We run parts stores and assembly cells on one indoor floor, and staff spend hours each shift pushing carts between them. We want a mobile robot with its own two-shelf castor cart, which fetches, moves and leaves the cart unaided.

1. Volume: 60 sets a year. Cost matters, but so does uptime: a middle-priced product.
2. Payload: 100 kg of goods, 40 kg on the top shelf and 60 kg on the lower one.
3. The top shelf locates two boxes, 245 x 395 mm at the base; the lower shelf locates ten boxes of 75 x 135 mm.
4. Shelf heights: the top at most 950 mm, the lower at most 450 mm.
5. Travel at 1.5 m/s with the full load. Braking distance from that speed: at most 1.3 m.
6. Turn on the spot, with the cart, in a 1,200 mm aisle.
7. Floors are dry and level, with joints up to 3 mm high. Without a cart the robot also uses a 1:12 ramp.
8. Couple when parked up to 10 mm off, and report a failed coupling.
9. Run 9 hours on a charge, on a 24 V system.
10. Charge at our existing docks: two sprung bars, 20 mm wide, 50 mm between middles, 70 mm above the floor, reaching out 20 mm; 20 A.
11. Stop for people ahead and behind. Emergency stops at both ends.
12. If it fails, staff must be able to free the cart and push the robot away. Robot and empty cart together: at most 100 kg.
13. The cart must also be usable by hand, and stay put when parked.

The maker is a sheet-metal and machining shop. There is no money for moulding or die-casting tools, and two fitters assemble everything.

# The design

**1. What the loaded pair asks of the drives**

I take 63 kg for the robot, 26 kg for the cart and 100 kg of goods: 189 kg. Rolling at 2% takes 189 x 9.81 x 0.02 = 37 N, and 0.5 m/s² of acceleration takes 95 N, so 132 N in all. The robot alone on the 1:12 ramp needs 63 x 9.81 / 12 = 52 N plus rolling.

**2. Under the cart, not in front of it**

A tug ahead of the cart would make a train of about 800 + 520 = 1,320 mm, which can't turn in a 1,200 mm aisle. The robot therefore drives under the lower shelf, and its axle lies under the cart's middle. Coupled, the circle is set by the cart's castors: 2 x (449 + 70) = 1,040 mm.

The shelf limit of 450 mm fixes the height. The body is 338 mm high, the cart's socket plate starts at 350 mm, and the lower shelf's surface is at 402 mm. Over its bumpers the robot is 460 mm wide. With the cart's castors swung fully inwards 620 mm stays open, 80 mm on each side.

**3. Pull the cart, don't lift it**

Lifting the loaded cart takes 126 x 9.81 = 1,236 N, and the robot's castors and chassis would then carry the goods. The cart's own four castors carry them instead. Two pins tow and steer it, and press up only lightly.

**4. Pins that find their sockets**

- The pins are 20 mm C45 steel, ground, 200 mm apart. One crossbar raises them 60 mm; lowered, they are flush with the hood.
- The tip is 14 mm wide and the socket's mouth 37 mm, so a pin enters from (37 - 14) / 2 = 11.5 mm off. Cones with a half angle of 25 degrees then draw the cart in.
- Each pin rides on a spring in the crossbar, so a pin that misses yields. Both blocked pins press with about 2 x 107 = 214 N, against 26 x 9.81 = 255 N for an empty cart. Off centre hardly any margin is left.
- Both drives' peak pull, 560 N, may fall on one pin, 46 mm above its bush: 560 x 46 / 780 mm³ = 33 MPa.
- The actuator gives 400 N at 20 mm/s, so a lift takes 3 s. Its screw is self-locking and needs no power to hold.
- A rail and carriage on a column guide the crossbar; on the actuator's rod alone it would tip when one pin is blocked.

Two sensors see the crossbar up and down. One more at each pin sees a steel flag only at the seated height. A blocked pin's flag stays 18 mm below its sensor. The flag of a pin that rose beside the plate ends 15 mm too high, right at the sensor's edge.

**5. Motors that fit between the wheels**

Two driven wheels and four castors turn on the spot without a steering motor. Between the wheel carriers there are 256 mm. Two motors with brake and encoder are 2 x 140 = 280 mm long, so they can't lie along the axle, even without gearheads. Right-angle 8:1 gearheads put them lengthwise.

| Per wheel | Needed | Given |
|---|---|---|
| Force | 66 N | 7 / 0.075 = 93 N rated, 280 N peak |
| Motor speed | 191 x 8 = 1,528 rpm | 3,000 rpm |
| Gearhead torque | 21 N m peak | 30 N m |

Each axle runs in two 6005 bearings, so the gearhead carries torque only. With the whole robot on one wheel, 620 N, and the peak pull, the 20 mm seat sees about 680 x 20.5 / 782 = 18 MPa of bending.

**6. Wheels that keep the floor**

Six wheels on a rigid frame would leave the driven ones hanging at the foot of a ramp: 305 / (2 x 12) = 12.7 mm. Each drive therefore slides on two 12 mm shafts, 15 mm down and 13 mm up.

- A spring of about 179 N and the drive's own 53 N load each wheel with 232 N. The castors keep about 160 N, and the seated pins' springs raise that to about 307 N, which steadies the body under braking.
- Each shaft has two ball bushes, 88 mm apart. The peak pull at the floor puts 280 x 152 / 88 / 2 = 242 N on a lower bush, and under 300 N with the wheel's overhang. The bush is rated at 410 N.
- The brakes give 2 x 1.1 x 8 / 0.075 = 235 N, half of the 464 N on the tyres. A stronger brake would come nearer to a skid.

**7. A chassis and shell without dies**

- Chassis: S235 sheet, 4 mm in the pan and lugs, 2.5 mm in the walls and 1.5 mm elsewhere. Tenons locate the walls, cross members and lugs for welding.
- Deck: 6 mm 6061. It closes the box and holds the pins' housings.
- Hood: 3 mm ABS, vacuum-formed over one raised tool, with 3 degrees of draft. Folded sheet would need welded and ground corners. Skirts and covers bend one way only, so they are 2 mm aluminium sheet.

**8. The cart**

Slotted 40 mm aluminium profile with cast corner brackets needs no welding jig. Goods stand on 2 mm sheet shelves; acrylic trays only locate the boxes. Two extra rails under the lower shelf carry the socket plate. The cart's castors have foot brakes.

**9. Power, stops and cables**

- The 25.6 V, 50 Ah battery holds 1,280 Wh: 9.8 h at an average of 130 W. It stands behind the axle, opposite the motors and electrics.
- A stop first ramps the drives down at 1 m/s², then drops torque and closes the brakes.
- Scanners look out through slots at both ends; bumper edges back them up.
- Leads that pass a suspension lie in lidded ducts high on the walls. Motor leads have slack, and none runs to the moving crossbar.
- A long hexagon key through the left cover winds the pins down without power.

**Making**

- Laser-cut and folded: chassis, covers, trays, brackets.
- Milled 6061: carriers, guide bridges, crossbar, actuator foot.
- Turned: axles, pins, flags, housings, socket cups.
- Sawn: profiles, guide shafts, tubes.
- Laser-cut acrylic: trays and lights, the lights bent hot.
- Bought: motors, gearheads, wheels, bearings, castors, actuator, battery, scanners, drivers, computer, switchgear.

**Assembly and service**

1. Press in the nuts, weld and coat the chassis, fit grommets and castors.
2. Build each drive on the bench. A hanger holds it together against its spring, so it goes in and comes out whole, except for its wheel.
3. Fit the servo drivers, drives, wheels and ducts.
4. Build the coupling on its foot and bolt it to the pan.
5. Fit sockets, main switch, battery and trays; lay the cables and close the ducts.
6. Lower the deck over the pins.
7. Fit scanners, skirts, fan, contacts and covers, then the hood with its panel.
8. Build the cart and couple it.

To reach the servo drivers, the hood comes off first and then a side cover, whose upper screws lie under the hood. The main switch works through its window.

**Check against the brief**

| Need | Verdict |
|---|---|
| 60 a year, no dies | Met: one forming tool, simple forms and jigs. Whether two fitters manage 60 sets isn't shown: the assembly hours have to be added up |
| Middle price | Not costed. Uptime isn't shown either: wear lives and repair times have to be worked out |
| 100 kg payload | Castors: met, 126 / 2 = 63 kg of 75 kg with one off the floor and the goods centred, as two diagonal ones then carry it all. Rails: met, the lower load on one alone gives 600 x 720 / 8 / 4,000 mm³ = 14 MPa, against a yield of 170 MPa. The 2 mm top shelf may sag a few millimetres under 40 kg: to be tested |
| Boxes | Met: openings 250 x 400 and 80 x 140 mm |
| Shelf heights | Met: 842 and 402 mm |
| 1.5 m/s | Met by rating |
| Braking in 1.3 m | 1.5² / (2 x 1) = 1.13 m on the ramp-down, 0.9 m on brakes alone: to be tested |
| 1,200 mm aisle | Met: 1,040 mm |
| 3 mm joints, loaded | To be tested while rolling. Missed from rest on a smooth floor: it takes an estimated 310 N, a tyre friction of 310 / 464 = 0.67. A stuck robot therefore backs off 200 mm and takes the joint with a run-up; to reach 0.3 m/s it needs 0.3² / (2 x 0.5) = 0.09 m. At that speed the pair carries 189 x 0.3² / 2 = 8.5 J, and lifting one end of the cart by 3 mm takes 63 x 9.81 x 0.003 = 1.9 J. To start from rest the pair needs larger cart castors or more load on the tyres, which is still open |
| 1:12 ramp, robot alone | Force met. At the crest the wheels need 12.7 mm of rise. With 10 mm the robot would rock over, so the spring guides are short enough for 13 mm, which leaves 1 mm between carrier and bridge, and 1 mm between the left tyre and the tube that guides the hexagon key. The rise is only 0.3 mm more than needed, worn castors lower the body, and the springs, at 4.6 N/mm, leave the castors only 160 - 2 x 12.7 x 4.6 = 43 N there: the crest is to be tested, with worn castors too. Wear beyond 0.3 mm uses up the rise, so shims at the castor plates, or a higher bridge and tube, must be designed first |
| 10 mm parking error | The pins reach 11.5 mm; whether their springs draw in a fully loaded cart is to be tested |
| Failed coupling reported | Met for a blocked pin. For a pin that rose beside the plate the flag clears its sensor with nothing to spare: it must become shorter, and then be tested |
| 9 h, 24 V | 9.8 h by calculation with a new battery; the average draw is to be tested. 9 h takes 9 x 130 = 1,170 Wh, so the battery falls short once it has lost about 9% of its capacity: a larger one has to be found room for |
| Docks | Met: pads 70 mm up, 50 mm between middles and 12 mm behind the bumper's face, so the bars are pressed in by up to 8 mm; the 20 A pass 4 mm² leads and a 40 A relay |
| People ahead and behind, stops at both ends | Fitted; the scanners' fields are to be tested against the stopping distance. The flanks are unwatched |
| Freed by hand | Cart: met. Robot: met while the safety relay and drivers work, on the battery or the hand charger; missed if they fail, as it must then be pushed against its brakes, with about 235 N. A spring-return switch must feed both brakes straight from battery or charger, past relay and drivers, and cut the motors' supply meanwhile, so that a faulty drive can't start with its brakes held open. How its leads join the drivers' brake outputs, and how it cuts the precharge path as well as the contactors, has to be worked out |
| 100 kg empty | Met by estimate: the budget is 78 kg, but the pieces add up to about 89 kg |
| Cart by hand, stays put | Met with the foot brakes, but the robot can't release them: a cart that it is to fetch unaided must stand unbraked on a level floor, so there staying put is missed. The cart needs a spring-closed brake that the coupling robot or a hand lever opens; how it opens before the cones draw the cart in has to be worked out |

The unwatched flanks are the weakest point. The robot sounds and flashes before it sets off, creeps for its own length and limits its turning speed, but it won't detect a foot beside the body. The two scanners must move to diagonally opposite corners, proud of the sides, so that their 270 degrees take in both flanks. That narrows the 80 mm beside the cart's castors, and the shadows of its posts are to be tested. The scanners' seats there, and the shell and lights round them, have to be worked out.

The model that follows doesn't have the moved scanners, the brake switch or the cart's spring-closed brake yet. I can't release it until the flanks are watched, a dead robot can be pushed, the cart holds when parked and a test shows that the loaded pair gets away from a joint, nor before the table's other open points are settled.

design.py (build123d, millimetres) builds the pieces and their assembly, and ends with product, the parts list, where each made piece names the folder of its shop programs. Its other words: bodies: what moves as one, the first standing still; joins: how the copies of a body hold; joints: a tree, each at 0 in the pose drawn; stops: copies that meet at the end of a range; couples: gears, screws, belts and cables; followers: pushed along until they touch; rolls: how it runs on the floor; springs: their two ends; cables: drawn only; order: each copy with the way it comes from, and how far; show: about six seconds of the product at work; along: threaded on before the wire is fixed; carries: the load of its use; yearly: how many are made in a year; spec: the ratings, loads, sizes and flows of such a product; drives: what moves each axis; tools: tool points with their payload; unit: two parts of one bought reducer or screw. Part 1 of 4:

FILE: design.py
"""Low indoor mobile robot that couples to a two-shelf castor cart. The nose points to -y, the drive axle runs along x."""

import functools
import math

from build123d import *


# ---------------------------------------------------------------- body
BODY_W, BODY_L, BODY_R = 440, 780, 80
BODY_Z, BODY_TOP = 25, 338
SIDE, END = BODY_W / 2, BODY_L / 2
CORNER_X, CORNER_Y = SIDE - BODY_R, END - BODY_R
SKIN = 2  # aluminium sheet of covers and trays, and its bend radius
SEAM = 1
COVER_Y = 186  # where skirt and side cover meet
SLOT_Z, HOOD_Z, SLOT_Y = 172, 202, 290  # scanner slots
HOOD_WALL, HOOD_DRAFT, HOOD_EDGE, HOOD_BLEND = 3, 3, 12, 60
BROW_Z, SLOPE = 277, 21  # control panel
BUMPER_H, BUMPER_T, BUMPER_Y = 25, 10, 220
BUMPER_LEAD_Z, BUMPER_LEAD_D = 35, 6  # hole for its lead
LIGHT_Z, LIGHT_H, LIGHT_X, LIGHT_Y = 97, 32, 80, 276
LENS_T, LENS_PLAY, BACKER_T, BACKER_LAP = 5, 0.5, 2, 6
STRIP_H, STRIP_T, STRIP_IN = 12, 4, 10
EMBLEM_D, EMBLEM_T, EMBLEM_Z = 68, 3, 100
SONAR_X, SONAR_Z, SONAR_D, SONAR_L = 80, 146, 12, 35
LABEL_L, LABEL_H, LABEL_T, LABEL_Y, LABEL_Z = 326, 126, 1, 16, 186
HATCH_L, HATCH_H, HATCH_Y, HATCH_Z, HATCH_SCREW_Z = 66, 64, 150, 62, 86
SPARE_SCREW_Y = 68  # level with the hatch's upper screw
PORT_L, PORT_H, PORT_Z, PORT_D, PORT_BARREL, PORT_PITCH = 54, 28, 64, 16, 14, 26  # service window with its Ethernet and charging sockets
PORT_HEAD, PORT_SUNK = (20, 12), 1  # the sockets' faces lie just behind the hatch, so a plug's sleeve stands outside the cover
PORT_SPAN, PORT_BRACKET_W, PORT_FOOT, PORT_SCREW_PITCH = 60, 36, 20, 84  # their bracket
SWITCH_WINDOW, KEY_GROMMET_D = (56, 42, 5), 16  # main switch and hand release in the left cover

# control panel: x across, y up the slope from the brow
DISPLAY_AT = (-30, 73)
SCREEN, BEZEL, DISPLAY_BODY = (154, 95), (182, 120, 2), (170, 106, 28)
CLAMP_W, CLAMP_SPAN, CLAMP_HOLES, CLAMP_FOOT = 40, 184, 100, 16
CLAMP_PAD_W, CLAMP_PAD_T, CLAMP_GAP = 12, 5, 3.5  # foam under its feet, squeezed 30%
FASCIA_X, FASCIA_Y, FASCIA_T, FASCIA_R = (72, 196), (16, 136), 1.5, 60
STOP_AT, KEY_AT, POWER_AT, RESET_AT, START_AT = (138, 36), (104, 25), (110, 115), (160, 115), (162, 63)
SOUNDER_AT, SOUNDER_H = (110, 66), 8
FASCIA_SCREWS = [(80, 24), (80, 128), (164, 30), (188, 62)]
REAR_STOP_AT, BACKER_D = (0, 50), 70  # the rear stop button, and the disc that spreads a blow on it
BUTTON_D, BUTTON_L, CAP_D, BUTTON_TRAVEL, KEY_D, KEY_L = 22, 30, 18, 2, 12, 24
STOP_BARREL, STOP_BLOCK, STOP_TRAVEL = 14, 28, 5
PANEL_HOLE = BUTTON_D + 0.3

# ---------------------------------------------------------------- chassis
PAN_T, PAN_X, PAN_Y, SHELF_Z = 4, 200, 226, 100
PAN_TOP, SHELF_TOP = BODY_Z + PAN_T, SHELF_Z + PAN_T
SHELF_R = 60
LIP_Y, LIP_Z, LIP_SCREW_Z, SKIRT_SCREW_Y = (90, 215), 50, 38, 203
APRON_NECK, APRON_X, APRON_Z = 66, 135, (42, 72)  # the pan's ends, which back the skirts
APRON_SCREW_X, APRON_SCREW_Z = 125, 58
WHEEL_NOTCH_X, WHEEL_NOTCH_Y, WHEEL_NOTCH_R = 168, 82, 8
THIN_T = 1.5  # steel sheet of cross members, wheel housings and battery tray
HOOP_Z, HOOP_R, HOOP_PLAY = 174, 60, 0.2  # a wheel housing runs from wall to cover, and keeps the tread's spray out of the bays
WALL_T, WALL_X, WALL_END, WALL_SHOULDER = 2.5, 161, 250, 296
WALL_FLANGE_X, WALL_FLANGE_Y = 194, 210
WALL_WINDOWS = {(0, 254): (260, 88), (185, 206): (90, 64)}  # y and z of the middle: length, height
BAY_Y, BAY_Z, BAY_WINDOW, BAY_HOLES = 135, 121, (100, 34, 10), (80, 82)  # drivers and main switch stand between wall and cover; their leads pass these windows
ARCH_W, ARCH_Z, ARCH_R = 66, 119, 10  # it bares the gearhead screws: without them the motor swings up and comes off
DUCT, DUCT_T, DUCT_BARB, DUCT_Z, DUCT_SCREW_Y = (100, 30, 25), 1.5, 0.5, 309, 30  # all leads that pass a suspension lie in a duct high above it
TENON, TENON_PLAY, WALL_TENON_Y, CROSS_TENON_X = 20, 0.2, 130, 100
CROSS_Y, CROSS_TOP = 243, 290
CROSS_WINDOW, CROSS_WINDOW_Z = (120, 50, 15), 160
GROMMET_D, CROSS_GROMMETS = 40, [(-120, 140), (120, 140), (-125, 250), (125, 250), (60, 250)]
SHELF_GROMMET_X, SHELF_GROMMET_Y, SHELF_GROMMET_D = 36, 266, 25
LUG_W, LUG_L, LUG_TENON, LUG_HOLE = 30, 28, 14, 16
TRAY_LUG_Y, COVER_LUG_Y, BAR_LUG_Y = (103, 199), 120, 170
DECK_T, DECK_Y, DECK_WINDOW, DECK_WINDOW_PITCH = 6, 215, (94, 113, 15), (114, 237)  # the hood's flat top lies on the deck's ribs
DECK_TOP = BODY_TOP - HOOD_WALL
DECK_Z = DECK_TOP - DECK_T
DECK_SCREW_X, DECK_SCREW_Y, HOOD_SCREW_Y, ACCESS_D = 180, 45, 190, 9
CASTOR_X, CASTOR_Y = 140, 305
CASTOR_D, CASTOR_W, CASTOR_TRAIL, CASTOR_PLATE, CASTOR_T, CASTOR_HOLES = 75, 25, 30, 70, 2.5, 54
NOSE_POST_X, NOSE_POST_Y, NOSE_POST_L, ROOF_X, ROOF_Y = 80, 272, 100, 214, 262
ROOF_Z = SHELF_TOP + NOSE_POST_L + SKIN

# ---------------------------------------------------------------- drives
# Sizes along the axle count outward from the gearhead's face.
WHEEL_D, WHEEL_W, TREAD, RATIO = 150, 30, 6, 8
RISE, DROOP = 13, 15  # the wheels keep the floor at the crest and the foot of a 1:12 ramp
AXLE_Z, GEAR_FACE, WHEEL_AT = WHEEL_D / 2, 128, 46
FRAME, PILOT_D, PILOT_L, BOLT_CIRCLE, SHAFT_D = 60, 50, 3, 70, 14  # 60 mm servo flange
GEAR_L, GEAR_INPUT, GEAR_NECK, GEAR_NOSE = 96, 66, 65, 4.6
STATOR_L, BRAKE_L, ENCODER_L, MOTOR_SHAFT = 83, 35, 22, 30
CARRIER_L, CARRIER_H, CARRIER_BELOW, CARRIER_T, BOSS_D, BOSS_END, BOSS_LIP_D = 144, 70, 30, 30, 56, 44, 42
BEARING_D, BEARING_OD, BEARING_W, BEARING_AT, SPACER_L = 25, 47, 12, 9, 8  # 6005
BEARING_SPLIT = 32  # where the inner ring ends
BEARING_END = BEARING_AT + 2 * BEARING_W + SPACER_L
CLIP_GROOVE, CLIP_SLOT, CLIP_T = 49.5, 1.85, 1.75  # DIN 472 47
COLLAR_D, COLLAR_AT, STUB_END = 31, 5, -30
SEAT_D, AXLE_END, HUB_FACE, DISH_D = 20, 68, 69, 124
HUB_BOSS_D, HUB_WEB, HUB_HOLES_D, HUB_HOLES_R = 36, 8, 25, 42
WHEEL_KEY, WHEEL_KEY_AT = (6, 20, 3.5, 2.8), 55  # DIN 6885: width, length, depth in shaft and in hub
GEAR_KEY, GEAR_KEY_AT = (5, 25, 3, 2.3), -14
WASHER_D, WASHER_T = 32, 4
GUIDE_D, GUIDE_Y, GUIDE_X = 12, 55, GEAR_FACE + CARRIER_T / 2
BUSH_D, BUSH_L, BUSH_GROOVE, BUSH_SLOT, BUSH_CLIP_T = 21, 30, 22, 1.1, 1  # LM12UU, DIN 472 21
BUSH_PITCH, BUSH_RIM, BUSH_PLAY, BUSH_SPACER_D, BUSH_SPACER_WALL = 88, 4, 0.4, 20, 2  # two bushes on each shaft take the wheel's overhang and torque as plain side loads
TOWER_Y, TOWER_R, TOWER_H = 41, 8.5, BUSH_PITCH + BUSH_L + 2 * BUSH_RIM  # the carrier's two ends, which hold them
BRIDGE_Z, BRIDGE_W, BRIDGE_H, BRIDGE_SEAT, BRIDGE_SCREW_Y = 185, 32, 20, 8, 30
GUIDE_L = BRIDGE_Z + BRIDGE_SEAT - PAN_TOP
SEAT_FLANGE_D, SEAT_FLANGE_T, SLEEVE_D, SPIGOT_SEAT_D, SPIGOT_L = 28, 4, 20, 14, 5
CARRIER_TOP = AXLE_Z - CARRIER_BELOW + CARRIER_H
SLEEVE_L = BRIDGE_Z - CARRIER_TOP - RISE
BUMP_T, HANGER_HOLE, HANGER_THREAD = 5, 10.5, 10  # the hanger ends the droop, and holds the drive together off the robot
HANGER_L = BRIDGE_Z + BRIDGE_H + BUMP_T + DROOP - CARRIER_TOP
# Spring and drive put 232 N on each drive wheel. The castors keep 160 N, and 307 N while the pins press on a cart, which holds
# the body level with the full load up to 1.6 m/s2 of braking (1.4 in reverse) and 0.75 m/s2 in a curve.
# The loaded cart is for level floors with steps up to 3 mm; to start against such a step the tyres need a friction of 0.7, so a stuck robot backs off and takes it at 0.3 m/s.
SPRING = dict(wire=3, outer=27, active_coils=13, free_length=105, fitted_length=BRIDGE_Z - SEAT_FLANGE_T - CARRIER_TOP)

# ---------------------------------------------------------------- coupling
# A seated pin bears on the roof of its socket, which presses it PIN_PRESS down into the crossbar.
STROKE, PIN_FLOAT, PIN_PRESS, PIN_X = 60, 50, 15, 100
PIN_D, PIN_TIP_D, PIN_TAIL_D, CONE = 20, 14, 12, 25  # CONE: half angle of tips and sockets
EYE_Z, ACTUATOR_L, EYE_W = 43, 145, 12
ROD_EYE_Z = EYE_Z + ACTUATOR_L + STROKE
HAND_Y, HAND_Z, HAND_SEAT_X, KEY_TUBE_D, KEY_TUBE_WALL, KEY_TUBE_HOLE = -33, 162, -12, 10, 1.5, 13  # a long 5 mm hexagon key winds the pins down from outside
FOOT_L, CLEVIS_W, FOOT_H, FOOT_FLOOR, FOOT_HOLES = 52, 36, 24, 4, (36, 24)
BAR_L, BAR_H, BAR_ARCH, BAR_END_H, BAR_R, BAR_EYE = 236, 82, 46, 30, 9, 58
BAR_POCKET_L, BAR_POCKET_H, BAR_SEAT_D, BAR_FLOOR, BAR_HOLE_D, BAR_SINK = 19, 22, 28, 4, 14, 9.5
BAR_Z = ROD_EYE_Z - BAR_EYE
TRACK, TRACK_WAIST, TRACK_PITCH, TRACK_THREAD = (140, 15, 10), 12.6, 40, 7  # miniature profile rail 15, tapped from below
SLIDER, SLIDER_GAP, SLIDER_HOLES, SLIDER_THREAD = (58.8, 32, 12), 4, 25, 4  # its long carriage
SLIDER_Z = BAR_Z + (BAR_ARCH + BAR_H) / 2
TRACK_Z = SLIDER_Z - STROKE / 2
COLUMN_Y, COLUMN_T, COLUMN_ARMS = CLEVIS_W / 2 + SLIDER[2] + SLIDER_GAP, 6, (32, 24)
PIN_Z, PIN_L = BAR_Z - PIN_PRESS, BODY_TOP + STROKE - BAR_Z
PIN_SHOULDER, PIN_SEAT_AT = BAR_FLOOR + PIN_FLOAT, 97
EXTERNAL_CIRCLIP_T = 1.2  # ring thickness
EXTERNAL_CIRCLIP_LUG = 4  # height of the lugs, across the ring
EXTERNAL_CIRCLIP_B = 2.6  # ring's width opposite the gap
EXTERNAL_CIRCLIP_HOLE = 2  # plier holes
EXTERNAL_CIRCLIP_WIDE = 4  # width of a lug, along the ring
EXTERNAL_CIRCLIP_GROOVE = 19  # groove diameter
EXTERNAL_CIRCLIP_GAP = 3.6  # gap between the lugs, fitted
PIN_GROOVE_D, PIN_GROOVE_W = EXTERNAL_CIRCLIP_GROOVE, 1.3  # DIN 471 20
# The pins' springs are long and soft, so that two blocked pins yield before they lift one end of an empty cart.
PIN_SPRING = dict(wire=2.1, outer=27, active_coils=15, free_length=170, fitted_length=PIN_SEAT_AT - BAR_FLOOR - PIN_PRESS)  # 66 N free, 79 N seated, 109 N at most
FLAG_D, FLAG_H, FLAG_WEB, FLAG_BORE = 38, 18, 4, 20.05  # the flag is the spring's upper seat: a cup that the ground shank centres, close under the bush
PIN_SENSOR_D, PIN_SENSOR_L, PIN_SENSOR_GAP, PIN_SENSOR_SET = 12, 40, 2, 3  # half its range; a slot sets its height by 3 either way
PIN_SENSOR_Z = PIN_Z + PIN_SEAT_AT + FLAG_WEB - FLAG_H / 2  # a seated pin's flag covers the whole sensor over a 3 mm step up or down; a free or blocked pin's is clear of it
SENSOR_D, SENSOR_L, SENSOR_GAP, LIFT_SENSOR_X = 8, 30, 1, 27
LIFT_SENSOR_Z = (BAR_Z + BAR_H - SENSOR_D / 2, BAR_Z - STROKE + BAR_ARCH + SENSOR_D / 2)  # crossbar up, crossbar down
HOUSING_D, HOUSING_FLANGE_D, HOUSING_FLANGE_T, HOUSING_BELOW, HOUSING_CIRCLE = 36, 62, 10, 35, 49
PIN_BUSH_D, PIN_BUSH_L, PIN_BUSH_FLOOR, WIPER_D, WIPER_L = 26, 30, 2, 28, 5
WIPER_AT, WIPER_LIP = PIN_BUSH_FLOOR + PIN_BUSH_L - HOUSING_BELOW, 0.8  # below the taper of a lowered pin
CAMERA, LENS_D, CAMERA_SCREW_Y = (40, 56, 28), 22, 21

# ---------------------------------------------------------------- electrics
BATTERY, BATTERY_Y, BATTERY_PLAY, BATTERY_LIP, BATTERY_RIM = (240, 140, 220), 148, 0.5, 25, 15
BATTERY_Z, HOLD_W, PAD_T, PAD_GAP = PAN_TOP + THIN_T, 50, 10, 7  # the bar squeezes its foam pad 30%
HOLD_Z = BATTERY_Z + BATTERY[2] + PAD_GAP
TRAY_X, TRAY_W, TRAY_LIP, TRAY_Z, TRAY_POST_L = 159, 140, 14, 150, 120
TRAY_Y = -sum(TRAY_LUG_Y) / 2
UPPER_TRAY_Z = TRAY_Z + SKIN + TRAY_POST_L
TRAY_HOLES = [(x * (WALL_X - LUG_HOLE), -y - TRAY_Y) for x in (-1, 1) for y in TRAY_LUG_Y]
RAIL_L, RAIL_H, RAIL_SCREW_X, RAIL_ROW_X = 310, 7.5, 110, -154  # EN 60715, 35 x 7.5
RAIL_UNITS = {  # width, length, height, terminals on each side
    "Distribution block": (56, 70, 52, 7), "Charge relay": (27, 80, 62, 2), "Precharge relay": (12, 80, 62, 2), "Rail stop": (8, 50, 35, 0),
    "Contactor": (45, 76, 74, 5), "Converter": (32, 74, 74, 3), "Safety relay": (68, 96, 64, 10),
}
RAIL_ROW = ["Rail stop", "Charge relay", "Distribution block", "Contactor", "Contactor", "Precharge relay", "Converter", "Safety relay", "Rail stop"]  # from the left
BREAKER, BREAKER_STUD_H, BREAKER_STUDS, BREAKER_HOLES, ROCKER = (51, 38, 35), 6, (38, 19), 42, (32, 30, 6)
SWITCH_POST_L, SWITCH_PLATE_EDGE = 50, 8
COMPUTER, COMPUTER_X, COMPUTER_HOLES = (130, 104, 42), -68, (100, 75)
BOARD, BOARD_CORNER, BOARD_X, BOARD_HOLES, BOARD_POST = (128, 112, 1.6), 3, 73, (118, 102), 8
BOARD_Z = UPPER_TRAY_Z + SKIN + BOARD_POST
PLUG_PITCH, PLUG_EDGE = 15, 8
BOARD_PLUGS = {  # x, y and turn of the sockets along the board's rear, front, right and left edge
    **{name: (PLUG_PITCH * k, BOARD[1] / 2 - PLUG_EDGE, 0) for k, name in enumerate(["computer", "battery", "actuator", "left pin", "right pin", "drivers", "supply"], -3)},
    **{name: (PLUG_PITCH * k, PLUG_EDGE - BOARD[1] / 2, 0) for k, name in enumerate(["fan", "front left light", "sonar", "power", "start", "reset"], -2)},
    **{name: (BOARD[0] / 2 - PLUG_EDGE, PLUG_PITCH * k, 90) for k, name in enumerate(["front right light", "safety", "charge relay", "rear left light", "rear right light"], -2)},
    **{name: (PLUG_EDGE - BOARD[0] / 2, PLUG_PITCH * k, 90) for k, name in enumerate(["sounder", "lift down", "lift up"], -1)},
}
DRIVER, DRIVER_Z, DRIVER_PLUG, DRIVER_ROWS = (100, 60, 30), 63, 12, (7, 23)
SCANNER_Y, SCANNER_W, SCANNER_BASE, SCANNER_D, SCANNER_H, SCANNER_HOLES = 338, 80, 48, 70, 95, 60
LEVEL_T, LEVEL_PAD_D, LEVEL_PAD_BORE, LEVEL_PAD_T, LEVEL_GAP = 4, 18, 7.5, 10, 8.5  # three screws level the scanner by squeezing the pads
LEVEL_SCREWS = [(-52, -12), (52, -12), (0, 52)]
LEVEL_Z = SHELF_TOP + LEVEL_GAP
FAN, FAN_T, FAN_HOLES, FAN_AT = 60, 25, 50, (-40, 250)
GRILLE_SLOT, GRILLE_PITCH, GRILLE_LENGTHS, GUARD_WIRE = 5, 7.5, (30, 46, 53, 56, 53, 46, 30), 1.6
IMU, IMU_Y, IMU_HOLES, AERIAL = (30, 56, 14), -150, 44, (80, 24, 7)
CONTACT_Z, BLOCK, BLOCK_BOSS, BLOCK_SCREW_X = 70, (128, 42, 8), (96, 32, PAN_T), 56  # behind the pan's apron: the pads lie 12 behind the safety edge's face
CONTACT, CONTACT_X = (40, 26, 5), 25
CONTACT_FLOOR = BLOCK[2] + BLOCK_BOSS[2] - CONTACT[2]
CONTACT_WINDOW = (BLOCK_BOSS[0] + 1, BLOCK_BOSS[1] + 1)
CONTACT_SLEEVE_D, CONTACT_SLEEVE_HOLE, CONTACT_FLANGE_D, CONTACT_FLANGE_T = 8.9, 9, 14, 3  # pad, sleeve and terminal are clamped metal to metal
TAG_W, TAG_T, TAG_L, TAG_TUBE, TAG_BARREL = 8.5, 1.7, 20, 4.8, 7
SPRING_WASHER = (11, 5.3, 1.2)  # DIN 6796, drawn pressed flat

# ---------------------------------------------------------------- cart
CART_W, CART_L, PROFILE = 800, 520, 40
POST_Z, POST_L, LOWER_TOP = 120, 720, 400
CART_TOP = POST_Z + POST_L
POST_X, POST_Y = (CART_W - PROFILE) / 2, (CART_L - PROFILE) / 2
LONG_RAIL, SHORT_RAIL = CART_W - 2 * PROFILE, CART_L - 2 * PROFILE
SLOT_W, SLOT_LIP, SLOT_INSIDE, PROFILE_WALL, CORE, CORE_D = 8.2, 4.5, 20, 1.6, 13, 6.8  # light profile 40 x 40, slot 8
GUSSET, GUSSET_W, GUSSET_T, GUSSET_HOLE = 38, 36, 4, 20
FOOT_PLATE = (70, 116, 8)
CART_CASTOR_H = POST_Z - FOOT_PLATE[2]
SHELF_T, SHELF_SCREW_X = 2, 235
TOP_TRAY, TOP_WINDOW, TOP_WINDOW_PITCH = (680, 520, 12), (250, 400), 310
POCKET_T, POCKET, POCKET_PITCH = 5, (80, 140), (132, 240)
BEARER_X, SOCKET_PLATE, SOCKET_SCREW_Y, CODE_WINDOW = 155, (340, 64, 10), 20, (90, 44, 10)
SOCKET_D, SOCKET_MOUTH = 21, 37  # a pin's tip finds the cone from 11 off its middle
CUP_D, CUP_ROOF, CUP_SPIGOT_D, CUP_FLANGE_D, CUP_FLANGE_T, CUP_CIRCLE = 32, 4, 40, 62, 4, 51
RAIL_UNDERSIDE = LOWER_TOP - PROFILE
SOCKET_Z = RAIL_UNDERSIDE - SOCKET_PLATE[2]
SOCKET_DEPTH = PIN_Z + PIN_L - SOCKET_Z

# ---------------------------------------------------------------- standard parts
CLEARANCE = {3: 3.4, 4: 4.5, 5: 5.5, 6: 6.6, 8: 9}
WIDE_CLEARANCE = {4: 5.5, 5: 6, 6: 7}  # where a piece meets the welded chassis, and in thick laser-cut plate
PITCH = {3: 0.5, 4: 0.7, 5: 0.8, 6: 1, 8: 1.25}
HEADS = {  # thread: head diameter, head height, key
    "ISO4762": {3: (5.5, 3, 2.5), 4: (7, 4, 3), 5: (8.5, 5, 4), 6: (10, 6, 5)},
    "ISO7380": {3: (5.7, 1.65, 2), 4: (7.6, 2.2, 2.5), 5: (9.5, 2.75, 3), 6: (10.5, 3.3, 4), 8: (14, 4.4, 5)},
    "ISO10642": {5: (11.2, 3.1, 3), 6: (13.44, 3.72, 4), 8: (17.92, 4.96, 5)},
}
NUTS = {3: (5.5, 2.4), 5: (8, 4.7)}  # across flats, height
CLINCH = {4: (7.9, 2, 5.4), 6: (11, 4, 8.7)}  # body, height, shank
CLINCH_STANDOFF_D = 4.2
WASHER, SMALL_WASHER, LARGE_WASHER = (12, 6.4, 1.6), (9, 4.3, 0.8), (25, 5.3, 1.5)  # ISO 7089 M6 and M4, penny washer M5
LIMITER_D, LIMITER_HOLE = 8, 8.5  # steel sleeves take the screws' force through plastics

UP, DOWN = (0, 0, 1), (0, 0, -1)
ON = (Align.CENTER, Align.CENTER, Align.MIN)
UNDER = (Align.CENTER, Align.CENTER, Align.MAX)
BOTH = (1, -1)
TURNED = Rot(0, 0, 180)
PANEL = Plane((0, -END, BROW_Z), (1, 0, 0), (0, -math.sin(math.radians(SLOPE)), math.cos(math.radians(SLOPE))))


def seat(at, way=UP, across=None):
    """The place of a hole or fastener; its z axis points out of the work."""
    return Location(Plane(origin=at, x_dir=across, z_dir=way))


def grid(dx, dy, x=0, y=0):
    return [(x + i * dx / 2, y + j * dy / 2) for i in BOTH for j in BOTH]


def circle_of(diameter):
    return grid(diameter / math.sqrt(2), diameter / math.sqrt(2))


def both_ends(seats):
    return [*seats, *(TURNED * s for s in seats)]


# holes that two pieces and their screws share
SKIRT_SCREWS = [seat((x * APRON_SCREW_X, -END, APRON_SCREW_Z), (0, -1, 0)) for x in BOTH] + [seat((x * SIDE, -SKIRT_SCREW_Y, LIP_SCREW_Z), (x, 0, 0)) for x in BOTH]
COVER_SCREWS = [seat((SIDE, y * HATCH_Y, LIP_SCREW_Z), (1, 0, 0)) for y in BOTH]
COVER_SCREW_X = WALL_X + WALL_T + LUG_HOLE
COVER_TOP_SCREWS = [seat((COVER_SCREW_X, y * COVER_LUG_Y, HOOD_Z - SEAM)) for y in BOTH]
RIGHT_COVER_NUTS = [seat((SIDE, y, HATCH_SCREW_Z), (1, 0, 0)) for y in (HATCH_Y, SPARE_SCREW_Y)]
PORT_BRACKET_H = SIDE - PORT_SUNK - PORT_HEAD[1] - WALL_X - WALL_T
DRIVER_SCREWS = [(x * BAY_HOLES[0] / 2, BAY_Z - BAY_HOLES[1] / 2 - DRIVER_Z) for x in BOTH]
BLOCK_TAPS = [seat((x * BLOCK_SCREW_X, END - SKIN, CONTACT_Z), (0, 1, 0)) for x in BOTH]
FOOT_SCREWS = grid(*FOOT_HOLES)
COLUMN_SCREWS = [seat((x * FOOT_HOLES[0] / 2, COLUMN_Y + COLUMN_T, PAN_TOP + FOOT_H / 2), (0, 1, 0)) for x in BOTH]
TRACK_HOLES = [(TRACK_PITCH * (k - 1.5), 0) for k in range(4)]
TRACK_SCREWS = [seat((0, COLUMN_Y + COLUMN_T, TRACK_Z + z), (0, 1, 0)) for z, _ in TRACK_HOLES]
SLIDER_SCREWS = [seat((x, -CLEVIS_W / 2, z), (0, -1, 0)) for x, z in grid(SLIDER_HOLES, SLIDER_HOLES, 0, SLIDER_Z - BAR_Z)]  # in the crossbar
PIN_SENSORS, LIFT_SENSORS = [(x * PIN_X, PIN_SENSOR_Z) for x in BOTH], [(LIFT_SENSOR_X, z) for z in LIFT_SENSOR_Z]
CUP_SCREWS = [(side * PIN_X + x, y) for side in BOTH for x, y in circle_of(CUP_CIRCLE)]
NOSE_POSTS = [seat((x * NOSE_POST_X, -NOSE_POST_Y, SHELF_TOP)) for x in BOTH]
LEVEL_SEATS = [seat((x, y - SCANNER_Y, SHELF_TOP)) for x, y in LEVEL_SCREWS]
IMU_SEATS = [seat((0, IMU_Y + y * IMU_HOLES / 2, PAN_TOP)) for y in BOTH]
PAN_TAPS = [*both_ends([s * Pos(0, 0, -SKIN) for s in SKIRT_SCREWS + COVER_SCREWS]), *BLOCK_TAPS, *both_ends(NOSE_POSTS + LEVEL_SEATS), *IMU_SEATS]
CASTOR_BOLTS = [p for x, y in grid(2 * CASTOR_X, 2 * CASTOR_Y) for p in grid(CASTOR_HOLES, CASTOR_HOLES, x, y)]
DECK_SCREWS = [seat((x, y, DECK_TOP)) for x, y in grid(2 * DECK_SCREW_X, 2 * DECK_SCREW_Y)]
HOOD_SCREWS = grid(2 * DECK_SCREW_X, 2 * HOOD_SCREW_Y)
HOUSING_SCREWS = [seat((side * PIN_X + x, y, DECK_TOP)) for side in BOTH for x, y in circle_of(HOUSING_CIRCLE)]
CAMERA_SCREWS = [seat((0, y * CAMERA_SCREW_Y, DECK_TOP)) for y in BOTH]
FAN_SEATS = [seat((x, -CROSS_Y - THIN_T, z), (0, -1, 0)) for x, z in grid(FAN_HOLES, FAN_HOLES, *FAN_AT)]
SHELF_SCREWS = [(x * SHELF_SCREW_X, y * POST_Y) for x in (-1, 0, 1) for y in BOTH]
SHELF_END_SCREWS = [(x * POST_X, 0) for x in BOTH]
FOOT_TAPS = [*grid(CASTOR_HOLES, CASTOR_HOLES), *[(0, y * (PROFILE / 2 + GUSSET_HOLE)) for y in BOTH]]


def bent(thick, *middle, radius=None):
    """The section of a sheet that is bent at right angles along this middle line."""
    radius = radius or thick
    points = [Vector(p) for p in middle]
    sides = [(b - a).normalized().cross(Vector(UP)) * thick / 2 for a, b in zip(points, points[1:])]
    shifts = [sides[0], *(a + b for a, b in zip(sides, sides[1:])), sides[-1]]
    left = [a.cross(b).Z > 0 for a, b in zip(sides, sides[1:])]
    with BuildSketch() as section:
        with BuildLine():
            for way in BOTH:
                FilletPolyline(*(p + s * way for p, s in zip(points, shifts)), radius=[radius + thick * (turn == (way > 0)) for turn in left])
            for k in (0, -1):
                Line(points[k] + shifts[k], points[k] - shifts[k])
        make_face()
    return section.sketch


def outline(*points):
    with BuildSketch() as shape:
        with BuildLine():
            Polyline(*points, close=True)
        make_face()
    return shape.sketch


def turned(*points):
    """A solid of revolution about z through these (diameter, z) corners."""
    with BuildPart() as solid:
        with BuildSketch(Plane.XZ):
            add(outline(*[(d / 2, z) for d, z in points]))
        revolve(axis=Axis.Z)
    return solid.part


def make_ring(outside, inside, length, edge=0):
    with BuildPart() as ring:
        Cylinder(outside / 2, length, align=ON)
        Hole(inside / 2)
        if edge:
            chamfer(ring.edges().filter_by(GeomType.CIRCLE), edge)
    return ring.part


# ================================================================ shell
def hood_body(wall=0, below=0):
    """The hood's outer body, or with wall the room inside it, which reaches below the rim."""
    grow = below * math.tan(math.radians(HOOD_DRAFT)) - wall
    with BuildPart() as body:
        with BuildSketch(Plane.XY.offset(HOOD_Z - below)):
            RectangleRounded(BODY_W + 2 * grow, BODY_L + 2 * grow, BODY_R + grow)
        extrude(amount=BODY_TOP - HOOD_Z - wall + below, taper=HOOD_DRAFT)
        for end in (Location(), TURNED):
            split(bisect_by=Plane(end * PANEL.offset(-wall).location), keep=Keep.BOTTOM)
        across = lambda e: abs(e.center().X) < 1 and abs(e.center().Y) < CORNER_Y
        fillet(body.edges().filter_by(across), HOOD_BLEND - wall)
        fillet([e for e in body.edges() if e.bounding_box().min.Z > HOOD_Z + 1 and not across(e)], HOOD_EDGE - wall)
    return body.part


HOOD_TOP_HOLES = [((x * PIN_X, 0), HOUSING_D + 1) for x in BOTH] + [((0, 0), LENS_D + 1)] + [(at, LIMITER_HOLE) for at in HOOD_SCREWS]
PANEL_HOLES = [(at, PANEL_HOLE) for at in (STOP_AT, POWER_AT, RESET_AT, START_AT, SOUNDER_AT)] + [(KEY_AT, KEY_D + 0.3)] + [(at, CLEARANCE[3]) for at in FASCIA_SCREWS]
DISPLAY_WINDOW = (DISPLAY_BODY[0] + 1, DISPLAY_BODY[1] + 1, 4)


def make_hood():
    with BuildPart() as hood:
        add(hood_body())
        add(hood_body(HOOD_WALL, 1), mode=Mode.SUBTRACT)
        with BuildSketch(Plane.XY.offset(BODY_TOP)):  # pins, camera and screws
            for at, d in HOOD_TOP_HOLES:
                with Locations(at):
                    Circle(d / 2)
        with BuildSketch(PANEL):
            with Locations(DISPLAY_AT):
                RectangleRounded(*DISPLAY_WINDOW)
            for at, d in PANEL_HOLES:
                with Locations(at):
                    Circle(d / 2)
        with BuildSketch(Plane(TURNED * PANEL.location)):
            with Locations(REAR_STOP_AT):
                Circle(PANEL_HOLE / 2)
        extrude(amount=HOOD_WALL + 1, both=True, mode=Mode.SUBTRACT)
    return hood.part


def corner_strip(out, thick, height, inset=0):
    """A round-ended strip that follows the front right corner; its outer face stands out from the skirt."""
    mid = out - thick / 2
    x, y = LIGHT_X + inset, LIGHT_Y + inset
    with BuildPart() as strip:
        with BuildSketch():
            add(bent(thick, (x, -END - mid), (SIDE + mid, -END - mid), (SIDE + mid, -y), radius=BODY_R + out - thick))
        extrude(amount=height / 2, both=True)
        ends = strip.edges().filter_by(lambda e: abs(e.length - thick) < 0.01 and (abs(e.center().X - x) < 0.01 or abs(e.center().Y + y) < 0.01))
        fillet(ends, height / 2 - 1)
    return strip.part


def make_skirt(front):
    mid = SKIN / 2
    with BuildPart() as skirt:
        with BuildSketch(Plane.XY.offset(BODY_Z)):
            add(bent(SKIN, (mid - SIDE, -COVER_Y), (mid - SIDE, mid - END), (SIDE - mid, mid - END), (SIDE - mid, -COVER_Y), radius=BODY_R - SKIN))
        extrude(amount=HOOD_Z - SEAM - BODY_Z, dir=UP)
        with Locations((0, -SLOT_Y, SLOT_Z)):
            Box(BODY_L, BODY_W, BODY_TOP, align=(Align.CENTER, Align.MAX, Align.MIN), mode=Mode.SUBTRACT)
        with Locations((0, 0, LIGHT_Z), Location((0, 0, LIGHT_Z), (0, 180, 0))):
            add(corner_strip(1, SKIN + 2, LIGHT_H), mode=Mode.SUBTRACT)
        with Locations(SKIRT_SCREWS):
            Hole(WIDE_CLEARANCE[4] / 2, 2 * SKIN)
        with BuildSketch(Plane.XZ.offset(END)):
            with Locations((0, BUMPER_LEAD_Z)):
                Circle(BUMPER_LEAD_D / 2)
            if front:
                with Locations((SONAR_X, SONAR_Z)):
                    Circle(SONAR_D / 2 + 0.15)
            else:  # charging contacts
                with Locations((0, CONTACT_Z)):
                    RectangleRounded(*CONTACT_WINDOW, 4)
        extrude(amount=-SKIN, mode=Mode.SUBTRACT)
    return skirt.part


def make_front_skirt():
    return make_skirt(True)


def make_rear_skirt():
    return make_skirt(False)


def make_slot_floor():
    low, high, back = SLOT_Z - SKIN / 2, ROOF_Z - SKIN / 2, SKIN / 2 - SLOT_Y
    with BuildPart() as floor:
        with BuildSketch(Plane.YZ):
            add(bent(SKIN, (-END, low), (back, low), (back, high), (-ROOF_Y, high)))
        extrude(amount=SIDE, both=True)
        with BuildSketch():
            RectangleRounded(BODY_W - 2 * SKIN, BODY_L - 2 * SKIN, BODY_R - SKIN)
            with GridLocations(2 * ROOF_X + BODY_R, 0, 2, 1):  # the back wall stands inside the hood
                Rectangle(BODY_R, 2 * (SLOT_Y + 2 * SKIN), mode=Mode.SUBTRACT)
            with Locations((0, -SCANNER_Y)):
                Circle(SCANNER_D / 2 + 2, mode=Mode.SUBTRACT)
            with Locations([(x * NOSE_POST_X, -NOSE_POST_Y) for x in BOTH]):
                Circle(WIDE_CLEARANCE[4] / 2, mode=Mode.SUBTRACT)
        extrude(amount=BODY_TOP, mode=Mode.INTERSECT)
    return floor.part


def make_slot_roof():
    inset = SIDE - ROOF_X
    with BuildPart() as roof:
        with BuildSketch():
            RectangleRounded(BODY_W - 2 * inset, BODY_L - 2 * inset, BODY_R - inset)
            split(bisect_by=Plane.XZ.offset(ROOF_Y))
            with Locations((0, -SCANNER_Y)):
                Circle(SCANNER_D / 2 + 2, mode=Mode.SUBTRACT)
            with Locations([(x * NOSE_POST_X, -NOSE_POST_Y) for x in BOTH]):
                Circle(WIDE_CLEARANCE[4] / 2, mode=Mode.SUBTRACT)
        extrude(amount=SKIN)
    return roof.part


def make_side_cover(service):
    x, z = SIDE - SKIN / 2, HOOD_Z - SEAM - SKIN / 2
    with BuildPart() as cover:
        with BuildSketch(Plane.XZ):
            add(bent(SKIN, (x, BODY_Z), (x, z), (WALL_X + WALL_T + 6, z)))
        extrude(amount=COVER_Y - SEAM, both=True)
        with Locations(COVER_SCREWS + COVER_TOP_SCREWS):
            Hole(WIDE_CLEARANCE[4] / 2, 2 * SKIN)
        with BuildSketch(Plane.YZ.offset(SIDE)):
            if service:
                with Locations((HATCH_Y, PORT_Z)):
                    RectangleRounded(PORT_L, PORT_H, 5)
                with Locations((HATCH_Y, HATCH_SCREW_Z), (SPARE_SCREW_Y, HATCH_SCREW_Z)):
                    Circle(CLINCH[4][2] / 2)
            else:  # this cover is fitted turned round
                with Locations((-BAY_Y, BAY_Z)):
                    RectangleRounded(*SWITCH_WINDOW)
                with Locations((-HAND_Y, HAND_Z)):
                    Circle(KEY_GROMMET_D / 2)
        extrude(amount=-SKIN, mode=Mode.SUBTRACT)
    return cover.part


def make_right_cover():
    return make_side_cover(True)


def make_left_cover():
    return make_side_cover(False)


def make_hatch():
    with BuildPart() as hatch:
        with BuildSketch():
            RectangleRounded(HATCH_L, HATCH_H, 4)
            with Locations((0, LIP_SCREW_Z - HATCH_Z), (0, HATCH_SCREW_Z - HATCH_Z)):
                Circle(WIDE_CLEARANCE[4] / 2, mode=Mode.SUBTRACT)
        extrude(amount=SKIN)
    return hatch.part


def make_plate(length, width, thick, radius):
    with BuildPart() as plate:
        with BuildSketch():
            RectangleRounded(length, width, radius)
        extrude(amount=thick)
    return plate.part


def make_side_label():
    return make_plate(LABEL_L, LABEL_H, LABEL_T, 2)


def make_emblem():
    with BuildPart() as emblem:
        Cylinder(EMBLEM_D / 2, EMBLEM_T, align=ON)
    return emblem.part


def make_light_lens():
    return corner_strip(LENS_T - SKIN, LENS_T, LIGHT_H - 2 * LENS_PLAY, LENS_PLAY)


def make_lens_backer():
    return corner_strip(-SKIN, BACKER_T, LIGHT_H + 2 * BACKER_LAP, -BACKER_LAP)


def make_light_strip():
    return corner_strip(-SKIN - BACKER_T, STRIP_T, STRIP_H, STRIP_IN)


def make_bumper_edge():
    mid = BUMPER_T / 2
    with BuildPart() as edge:
        with BuildSketch():
            add(bent(BUMPER_T, (-SIDE - mid, -BUMPER_Y), (-SIDE - mid, -END - mid), (SIDE + mid, -END - mid), (SIDE + mid, -BUMPER_Y), radius=BODY_R))
        extrude(amount=BUMPER_H, dir=UP)
        outer = lambda p: abs(p.X) > SIDE + BUMPER_T - 0.1 or math.hypot(max(abs(p.X) - CORNER_X, 0), max(-p.Y - CORNER_Y, 0)) > BODY_R + BUMPER_T - 0.1
        fillet([e for e in edge.edges() if outer(e.center()) and e.bounding_box().size.Z < 0.1], 5)
    return edge.part


def make_button_plate():
    (x0, x1), (y0, y1) = FASCIA_X, FASCIA_Y
    with BuildPart() as plate:
        with BuildSketch() as flat:
            add(outline((x0, y0), (x1, y0), (x1, y1), (x0, y1)))
            corners = flat.vertices().sort_by_distance((x1, y0, 0))
            fillet(corners[1:], 4)
            fillet(flat.vertices().sort_by_distance((x1, y0, 0))[0], FASCIA_R)
            for at, d in PANEL_HOLES:
                with Locations(at):
                    Circle(d / 2, mode=Mode.SUBTRACT)
        extrude(amount=FASCIA_T)
    return plate.part


def make_display_clamp():
    x, z, foot = CLAMP_SPAN / 2, -DISPLAY_BODY[2] - SKIN / 2, -HOOD_WALL - CLAMP_GAP - SKIN / 2
    with BuildPart() as clamp:
        with BuildSketch(Plane.XZ):
            add(bent(SKIN, (-x - CLAMP_FOOT, foot), (-x, foot), (-x, z), (x, z), (x, foot), (x + CLAMP_FOOT, foot)))
        extrude(amount=CLAMP_W / 2, both=True)
        with GridLocations(CLAMP_HOLES, 0, 2, 1):
            Hole(CLEARANCE[4] / 2)
    return clamp.part


def make_clamp_pad():
    return make_plate(CLAMP_PAD_W, CLAMP_W, CLAMP_PAD_T, 2)


def make_stop_backer():
    return make_ring(BACKER_D, PANEL_HOLE, SKIN)


# ================================================================ chassis
def make_base_pan():
    half = PAN_T / 2
    tip, wall, low, high = END - SKIN - half, PAN_Y + half, BODY_Z + half, SHELF_Z + half
    end = [(tip, APRON_Z[0]), (tip, high), (wall, high), (wall, low)]
    with BuildPart() as pan:
        with BuildSketch(Plane.YZ):
            add(bent(PAN_T, *end, *[(-y, z) for y, z in reversed(end)]))
        extrude(amount=PAN_X, both=True)
        with BuildSketch():  # the castor shelves clear the lights
            RectangleRounded(2 * PAN_X, 2 * (CORNER_Y + SHELF_R), SHELF_R)
            Rectangle(2 * APRON_X, BODY_L)
        extrude(amount=BODY_TOP, mode=Mode.INTERSECT)
        with Locations([(x, y, APRON_Z[1]) for x, y in grid(2 * APRON_NECK + BODY_R, 2 * (CORNER_Y + SHELF_R) + BODY_R)]):
            Box(BODY_R, BODY_R, BODY_R, align=ON, mode=Mode.SUBTRACT)
        lip = SIDE - SKIN - half
        for y in BOTH:  # lips for the side covers
            with BuildSketch(Plane.XZ.offset(y * sum(LIP_Y) / 2)):
                add(bent(PAN_T, (-lip, LIP_Z), (-lip, low), (lip, low), (lip, LIP_Z)))
        extrude(amount=(LIP_Y[1] - LIP_Y[0]) / 2, both=True)
        with BuildSketch():
            with GridLocations(2 * WHEEL_NOTCH_X + BODY_R, 0, 2, 1):
                RectangleRounded(BODY_R, 2 * WHEEL_NOTCH_Y, WHEEL_NOTCH_R)
            with Locations(grid(2 * WALL_X + PAN_T, 2 * WALL_TENON_Y)):  # a tenon lies against the slot's inner side; the gap takes a plug weld
                Rectangle(PAN_T, TENON + TENON_PLAY)
            with Locations(grid(2 * CROSS_TENON_X, 2 * CROSS_Y + PAN_T)):
                Rectangle(TENON + TENON_PLAY, PAN_T)
            with Locations((0, BATTERY_Y)):  # the battery tray closes this window
                RectangleRounded(BATTERY[0] - 2 * BATTERY_RIM, BATTERY[1] - 2 * BATTERY_RIM, 15)
            with Locations(CASTOR_BOLTS):
                Circle(CLINCH[6][2] / 2)
            with Locations(grid(2 * GUIDE_X, 2 * GUIDE_Y)):
                Circle(WIDE_CLEARANCE[6] / 2)
            with Locations(FOOT_SCREWS):
                Circle(CLEARANCE[5] / 2)
            with Locations(grid(2 * SHELF_GROMMET_X, 2 * SHELF_GROMMET_Y)):
                Circle(SHELF_GROMMET_D / 2)
        extrude(amount=BODY_TOP, mode=Mode.SUBTRACT)
        with BuildSketch(Plane.XZ.offset(-END)):
            with Locations((0, CONTACT_Z)):
                RectangleRounded(*CONTACT_WINDOW, 4)
        extrude(amount=SKIN + PAN_T, mode=Mode.SUBTRACT)
        with Locations(PAN_TAPS):
            Hole(2, PAN_T + 1)
    return pan.part


LUG_SLOTS = [*[(y, TRAY_Z) for y in TRAY_LUG_Y], (COVER_LUG_Y, HOOD_Z - SEAM - SKIN), (BAR_LUG_Y, HOLD_Z)]  # y, top face


def make_side_wall():
    x, z = WALL_X + WALL_T / 2, DECK_Z - WALL_T / 2
    neck, relief = DECK_Z - 4 * WALL_T, PAN_T + 1
    tenon = [(WALL_TENON_Y - TENON / 2, PAN_TOP), (WALL_TENON_Y - TENON / 2, BODY_Z + 1), (WALL_TENON_Y + TENON / 2, BODY_Z + 1), (WALL_TENON_Y + TENON / 2, PAN_TOP)]
    half = [*tenon, (PAN_Y - relief, PAN_TOP), (PAN_Y, PAN_TOP + relief), (PAN_Y, SHELF_TOP), (WALL_END, SHELF_TOP), (WALL_END, WALL_SHOULDER), (WALL_FLANGE_Y, neck), (WALL_FLANGE_Y, BODY_TOP)]
    with BuildPart() as wall:
        with BuildSketch(Plane.XZ):
            add(bent(WALL_T, (x, BODY_Z), (x, z), (WALL_FLANGE_X, z)))
        extrude(amount=WALL_END, both=True)
        with BuildSketch(Plane.YZ):
            add(outline(*half, *[(-y, h) for y, h in reversed(half)]))
            RectangleRounded(ARCH_W, 2 * ARCH_Z, ARCH_R, mode=Mode.SUBTRACT)
            for end in BOTH:  # one wall serves either side
                for (y, middle), size in WALL_WINDOWS.items():
                    with Locations((end * y, middle)):
                        RectangleRounded(*size, 15, mode=Mode.SUBTRACT)
                with Locations([(end * y, top - PAN_T / 2) for y, top in LUG_SLOTS]):
                    Rectangle(LUG_TENON + TENON_PLAY, PAN_T + TENON_PLAY, mode=Mode.SUBTRACT)
                with Locations((end * BAY_Y, BAY_Z)):
                    RectangleRounded(*BAY_WINDOW, mode=Mode.SUBTRACT)
                    with GridLocations(*BAY_HOLES, 2, 2):
                        Circle(CLINCH[4][2] / 2, mode=Mode.SUBTRACT)
                with Locations((end * BRIDGE_SCREW_Y, BRIDGE_Z + BRIDGE_H / 2)):
                    Circle(WIDE_CLEARANCE[6] / 2, mode=Mode.SUBTRACT)
                with Locations((end * DUCT_SCREW_Y, DUCT_Z)):
                    Circle(CLINCH[4][2] / 2, mode=Mode.SUBTRACT)
            with Locations([(HATCH_Y + y * PORT_SCREW_PITCH / 2, PORT_Z) for y in BOTH]):  # the right wall uses these holes
                Circle(CLINCH[4][2] / 2, mode=Mode.SUBTRACT)
            with Locations((-HAND_Y, HAND_Z)):  # and the left wall, which stands turned round, this one
                Circle(KEY_TUBE_HOLE / 2, mode=Mode.SUBTRACT)
        extrude(amount=SIDE, mode=Mode.INTERSECT)
        with Locations([(DECK_SCREW_X, end * y, DECK_Z) for end in BOTH for y in (DECK_SCREW_Y, HOOD_SCREW_Y)]):
            Hole(CLINCH[6][2] / 2, WALL_T + 1)
        with Locations([(COVER_SCREW_X, end * COVER_LUG_Y, DECK_Z) for end in BOTH]):  # a driver reaches the cover screws here
            Hole(ACCESS_D / 2, WALL_T + 1)
    return wall.part


def make_wheel_housing():
    y, z, wall = WHEEL_NOTCH_Y - HOOP_PLAY - THIN_T / 2, HOOP_Z + THIN_T / 2, WALL_X + WALL_T
    with BuildPart() as housing:
        with BuildSketch(Plane.YZ.offset(wall)):
            add(bent(THIN_T, (-y, BODY_Z), (-y, z), (y, z), (y, BODY_Z), radius=HOOP_R))
        extrude(amount=SIDE - SKIN - SEAM - wall, dir=(1, 0, 0))
        with Locations((0, 0, PAN_TOP)):  # its legs stand on the pan, and the notch locates their ends
            Box(2 * (WHEEL_NOTCH_X + WHEEL_NOTCH_R), BODY_W, PAN_T, align=UNDER, mode=Mode.SUBTRACT)
    return housing.part


def make_socket_bracket():
    x, z, foot = PORT_SPAN / 2, PORT_BRACKET_H - SKIN / 2, SKIN / 2
    with BuildPart() as bracket:
        with BuildSketch(Plane.XZ):
            add(bent(SKIN, (-x - PORT_FOOT, foot), (-x, foot), (-x, z), (x, z), (x, foot), (x + PORT_FOOT, foot)))
        extrude(amount=PORT_BRACKET_W / 2, both=True)
        for pitch, d in ((PORT_PITCH, PORT_D + 0.3), (PORT_SCREW_PITCH, WIDE_CLEARANCE[4])):
            with GridLocations(pitch, 0, 2, 1):
                Hole(d / 2)
    return bracket.part


def make_cross_member():
    with BuildPart() as member:
        with BuildSketch(Plane.XZ.offset(CROSS_Y)):
            with Locations((0, (SHELF_TOP + CROSS_TOP) / 2)):
                Rectangle(2 * WALL_X, CROSS_TOP - SHELF_TOP)
            with Locations([(x * CROSS_TENON_X, SHELF_TOP) for x in BOTH]):
                Rectangle(TENON, 2 * (PAN_T - 1))
            with Locations((0, CROSS_WINDOW_Z)):
                RectangleRounded(*CROSS_WINDOW, mode=Mode.SUBTRACT)
            with Locations(CROSS_GROMMETS):
                Circle(GROMMET_D / 2, mode=Mode.SUBTRACT)
            for k, length in enumerate(GRILLE_LENGTHS, -(len(GRILLE_LENGTHS) // 2)):
                with Locations((FAN_AT[0] + k * GRILLE_PITCH, FAN_AT[1])):
                    SlotOverall(length, GRILLE_SLOT, rotation=90, mode=Mode.SUBTRACT)
        extrude(amount=THIN_T)
        with Locations(FAN_SEATS):
            Hole(CLINCH[4][2] / 2, THIN_T + 1)
    return member.part


def make_lug():
    with BuildPart() as lug:
        with BuildSketch() as flat:
            Rectangle(LUG_L, LUG_W, align=(Align.MIN, Align.CENTER))
            fillet(flat.vertices().group_by(Axis.X)[-1], 6)
            Rectangle(2 * WALL_T, LUG_TENON)
            with Locations((LUG_HOLE, 0)):
                Circle(2, mode=Mode.SUBTRACT)
        extrude(amount=-PAN_T)
    return lug.part

def make_battery_tray():
    mid = THIN_T / 2
    x, y = (size / 2 + BATTERY_PLAY + THIN_T + mid for size in BATTERY[:2])
    with BuildPart() as tray:
        with BuildSketch(Plane.XZ):
            add(bent(THIN_T, (-x, BATTERY_LIP), (-x, mid), (x, mid), (x, BATTERY_LIP)))
        extrude(amount=y - 4 * THIN_T, both=True)
        with BuildSketch(Plane.YZ):
            add(bent(THIN_T, (-y, BATTERY_LIP), (-y, mid), (y, mid), (y, BATTERY_LIP)))
        extrude(amount=x - 4 * THIN_T, both=True)
    return tray.part


def make_deck():
    with BuildPart() as deck:
        with BuildSketch(Plane.XY.offset(DECK_Z)):
            RectangleRounded(2 * WALL_FLANGE_X, 2 * DECK_Y, 15)
            with GridLocations(*DECK_WINDOW_PITCH, 3, 2):
                RectangleRounded(*DECK_WINDOW, mode=Mode.SUBTRACT)
            with Locations(HOOD_SCREWS):
                Circle(CLEARANCE[6] / 2, mode=Mode.SUBTRACT)
            with Locations(grid(2 * COVER_SCREW_X, 2 * COVER_LUG_Y)):
                Circle(ACCESS_D / 2, mode=Mode.SUBTRACT)
            with GridLocations(2 * PIN_X, 0, 2, 1):
                Circle(HOUSING_D / 2 + 0.15, mode=Mode.SUBTRACT)
            Circle(LENS_D / 2 + 0.5, mode=Mode.SUBTRACT)
        extrude(amount=DECK_T)
        for seats, size in ((DECK_SCREWS, 6), (HOUSING_SCREWS + CAMERA_SCREWS, 5)):
            with Locations(seats):
                CounterSinkHole(CLEARANCE[size] / 2, HEADS["ISO10642"][size][0] / 2, DECK_T + 1, 90)
    return deck.part


def make_channel(length, width, lip, holes):
    """A tray with two lips, turned down (lip < 0) or up; holes are (places, diameter)."""
    y, z = width / 2 - SKIN / 2, SKIN / 2
    with BuildPart() as tray:
        with BuildSketch(Plane.YZ):
            add(bent(SKIN, (-y, z + lip), (-y, z), (y, z), (y, z + lip)))
        extrude(amount=length / 2, both=True)
        for places, d in holes:
            with Locations(places):
                Hole(d / 2)
    return tray.part


def make_power_tray():
    return make_channel(2 * TRAY_X, TRAY_W, -TRAY_LIP, [(TRAY_HOLES, WIDE_CLEARANCE[4]), ([(x * RAIL_SCREW_X, 0) for x in BOTH], CLINCH[4][2])])


def make_computer_tray():
    return make_channel(2 * TRAY_X, TRAY_W, -TRAY_LIP, [(TRAY_HOLES, WIDE_CLEARANCE[4]), (grid(*COMPUTER_HOLES, COMPUTER_X), CLEARANCE[4]), (grid(*BOARD_HOLES, BOARD_X), CLINCH_STANDOFF_D)])


def make_battery_bar():
    return make_channel(2 * TRAY_X, HOLD_W, TRAY_LIP, [([(x * (WALL_X - LUG_HOLE), 0) for x in BOTH], WIDE_CLEARANCE[4])])


def make_battery_pad():
    return make_plate(BATTERY[0] - 20, HOLD_W - 10, PAD_T, 3)


def make_scanner_plate():
    with BuildPart() as plate:
        with BuildSketch():
            with Locations(LEVEL_SCREWS + grid(SCANNER_HOLES, SCANNER_HOLES)):
                Circle(9)
            make_hull()
            with Locations(LEVEL_SCREWS + grid(SCANNER_HOLES, SCANNER_HOLES)):
                Circle(CLEARANCE[4] / 2, mode=Mode.SUBTRACT)
        extrude(amount=LEVEL_T)
    return plate.part


def make_levelling_pad():
    return make_ring(LEVEL_PAD_D, LEVEL_PAD_BORE, LEVEL_PAD_T)


def make_service_panel():
    with BuildPart() as panel:
        with BuildSketch():
            RectangleRounded(*(size + 2 * SWITCH_PLATE_EDGE for size in BAY_HOLES), 5)
            RectangleRounded(ROCKER[0] + 1, ROCKER[1] + 1, 1, mode=Mode.SUBTRACT)
            with GridLocations(*BAY_HOLES, 2, 2):
                Circle(WIDE_CLEARANCE[4] / 2, mode=Mode.SUBTRACT)
            with GridLocations(BREAKER_HOLES, 0, 2, 1):
                Circle(CLEARANCE[3] / 2, mode=Mode.SUBTRACT)
        extrude(amount=SKIN)
    return panel.part


def make_contact_block():
    with BuildPart() as block:
        add(make_plate(*BLOCK, 5))
        with Locations((0, 0, BLOCK[2])):
            add(make_plate(*BLOCK_BOSS, 4))
        with BuildSketch(Plane.XY.offset(CONTACT_FLOOR)):
            with GridLocations(2 * CONTACT_X, 0, 2, 1):
                RectangleRounded(CONTACT[0] + 0.5, CONTACT[1] + 0.5, 4)
        extrude(amount=CONTACT[2], mode=Mode.SUBTRACT)
        for x, d in ((CONTACT_X, CONTACT_SLEEVE_HOLE), (BLOCK_SCREW_X, CLEARANCE[4])):
            with GridLocations(2 * x, 0, 2, 1):
                Hole(d / 2)
    return block.part


def make_contact_pad():
    with BuildPart() as pad:
        add(make_plate(*CONTACT, 4))
        with Locations((0, 0, CONTACT[2])):
            CounterSinkHole(CLEARANCE[5] / 2, HEADS["ISO10642"][5][0] / 2, None, 90)
    return pad.part


CONTACT_SLEEVE = [(CONTACT_SLEEVE_D - 0.6, CONTACT_FLOOR), (CONTACT_SLEEVE_D, CONTACT_FLOOR - 0.3), (CONTACT_SLEEVE_D, 0), (CONTACT_FLANGE_D, 0), (CONTACT_FLANGE_D, -CONTACT_FLANGE_T)]
CONTACT_BORE = SPRING_WASHER[1]


def make_contact_sleeve():
    return turned((CONTACT_BORE, CONTACT_FLOOR), *CONTACT_SLEEVE, (CONTACT_BORE, -CONTACT_FLANGE_T))


TAG_LEAD = seat((TAG_L - TAG_W / 2, 0, TAG_TUBE / 2), (1, 0, 0))


def make_ring_terminal():
    with BuildPart() as tag:
        with BuildSketch():
            with Locations(((TAG_L - TAG_BARREL - TAG_W) / 2 + 1, 0)):
                SlotOverall(TAG_L - TAG_BARREL + 2, TAG_W)
            Circle(CONTACT_BORE / 2, mode=Mode.SUBTRACT)
        extrude(amount=TAG_T)
        with Locations(TAG_LEAD):  # crimped shut on its wire
            Cylinder(TAG_TUBE / 2 - 0.05, TAG_BARREL, align=UNDER)
    return tag.part


# ================================================================ drive: z runs outward along the axle
CARRIER_MIDDLE = (0, TOWER_H / 2 - CARRIER_BELOW)
HANGER_SEAT = seat((0, CARRIER_H - CARRIER_BELOW, CARRIER_T / 2), (0, 1, 0))


def carrier_section():
    """A block round the axle, with a tower at each end."""
    with BuildSketch() as fork:
        with Locations(CARRIER_MIDDLE):
            RectangleRounded(CARRIER_L, TOWER_H, 3)
        with Locations((0, CARRIER_H - CARRIER_BELOW)):
            RectangleRounded(2 * TOWER_Y, TOWER_H, TOWER_R, align=(Align.CENTER, Align.MIN), mode=Mode.SUBTRACT)
    return fork.sketch
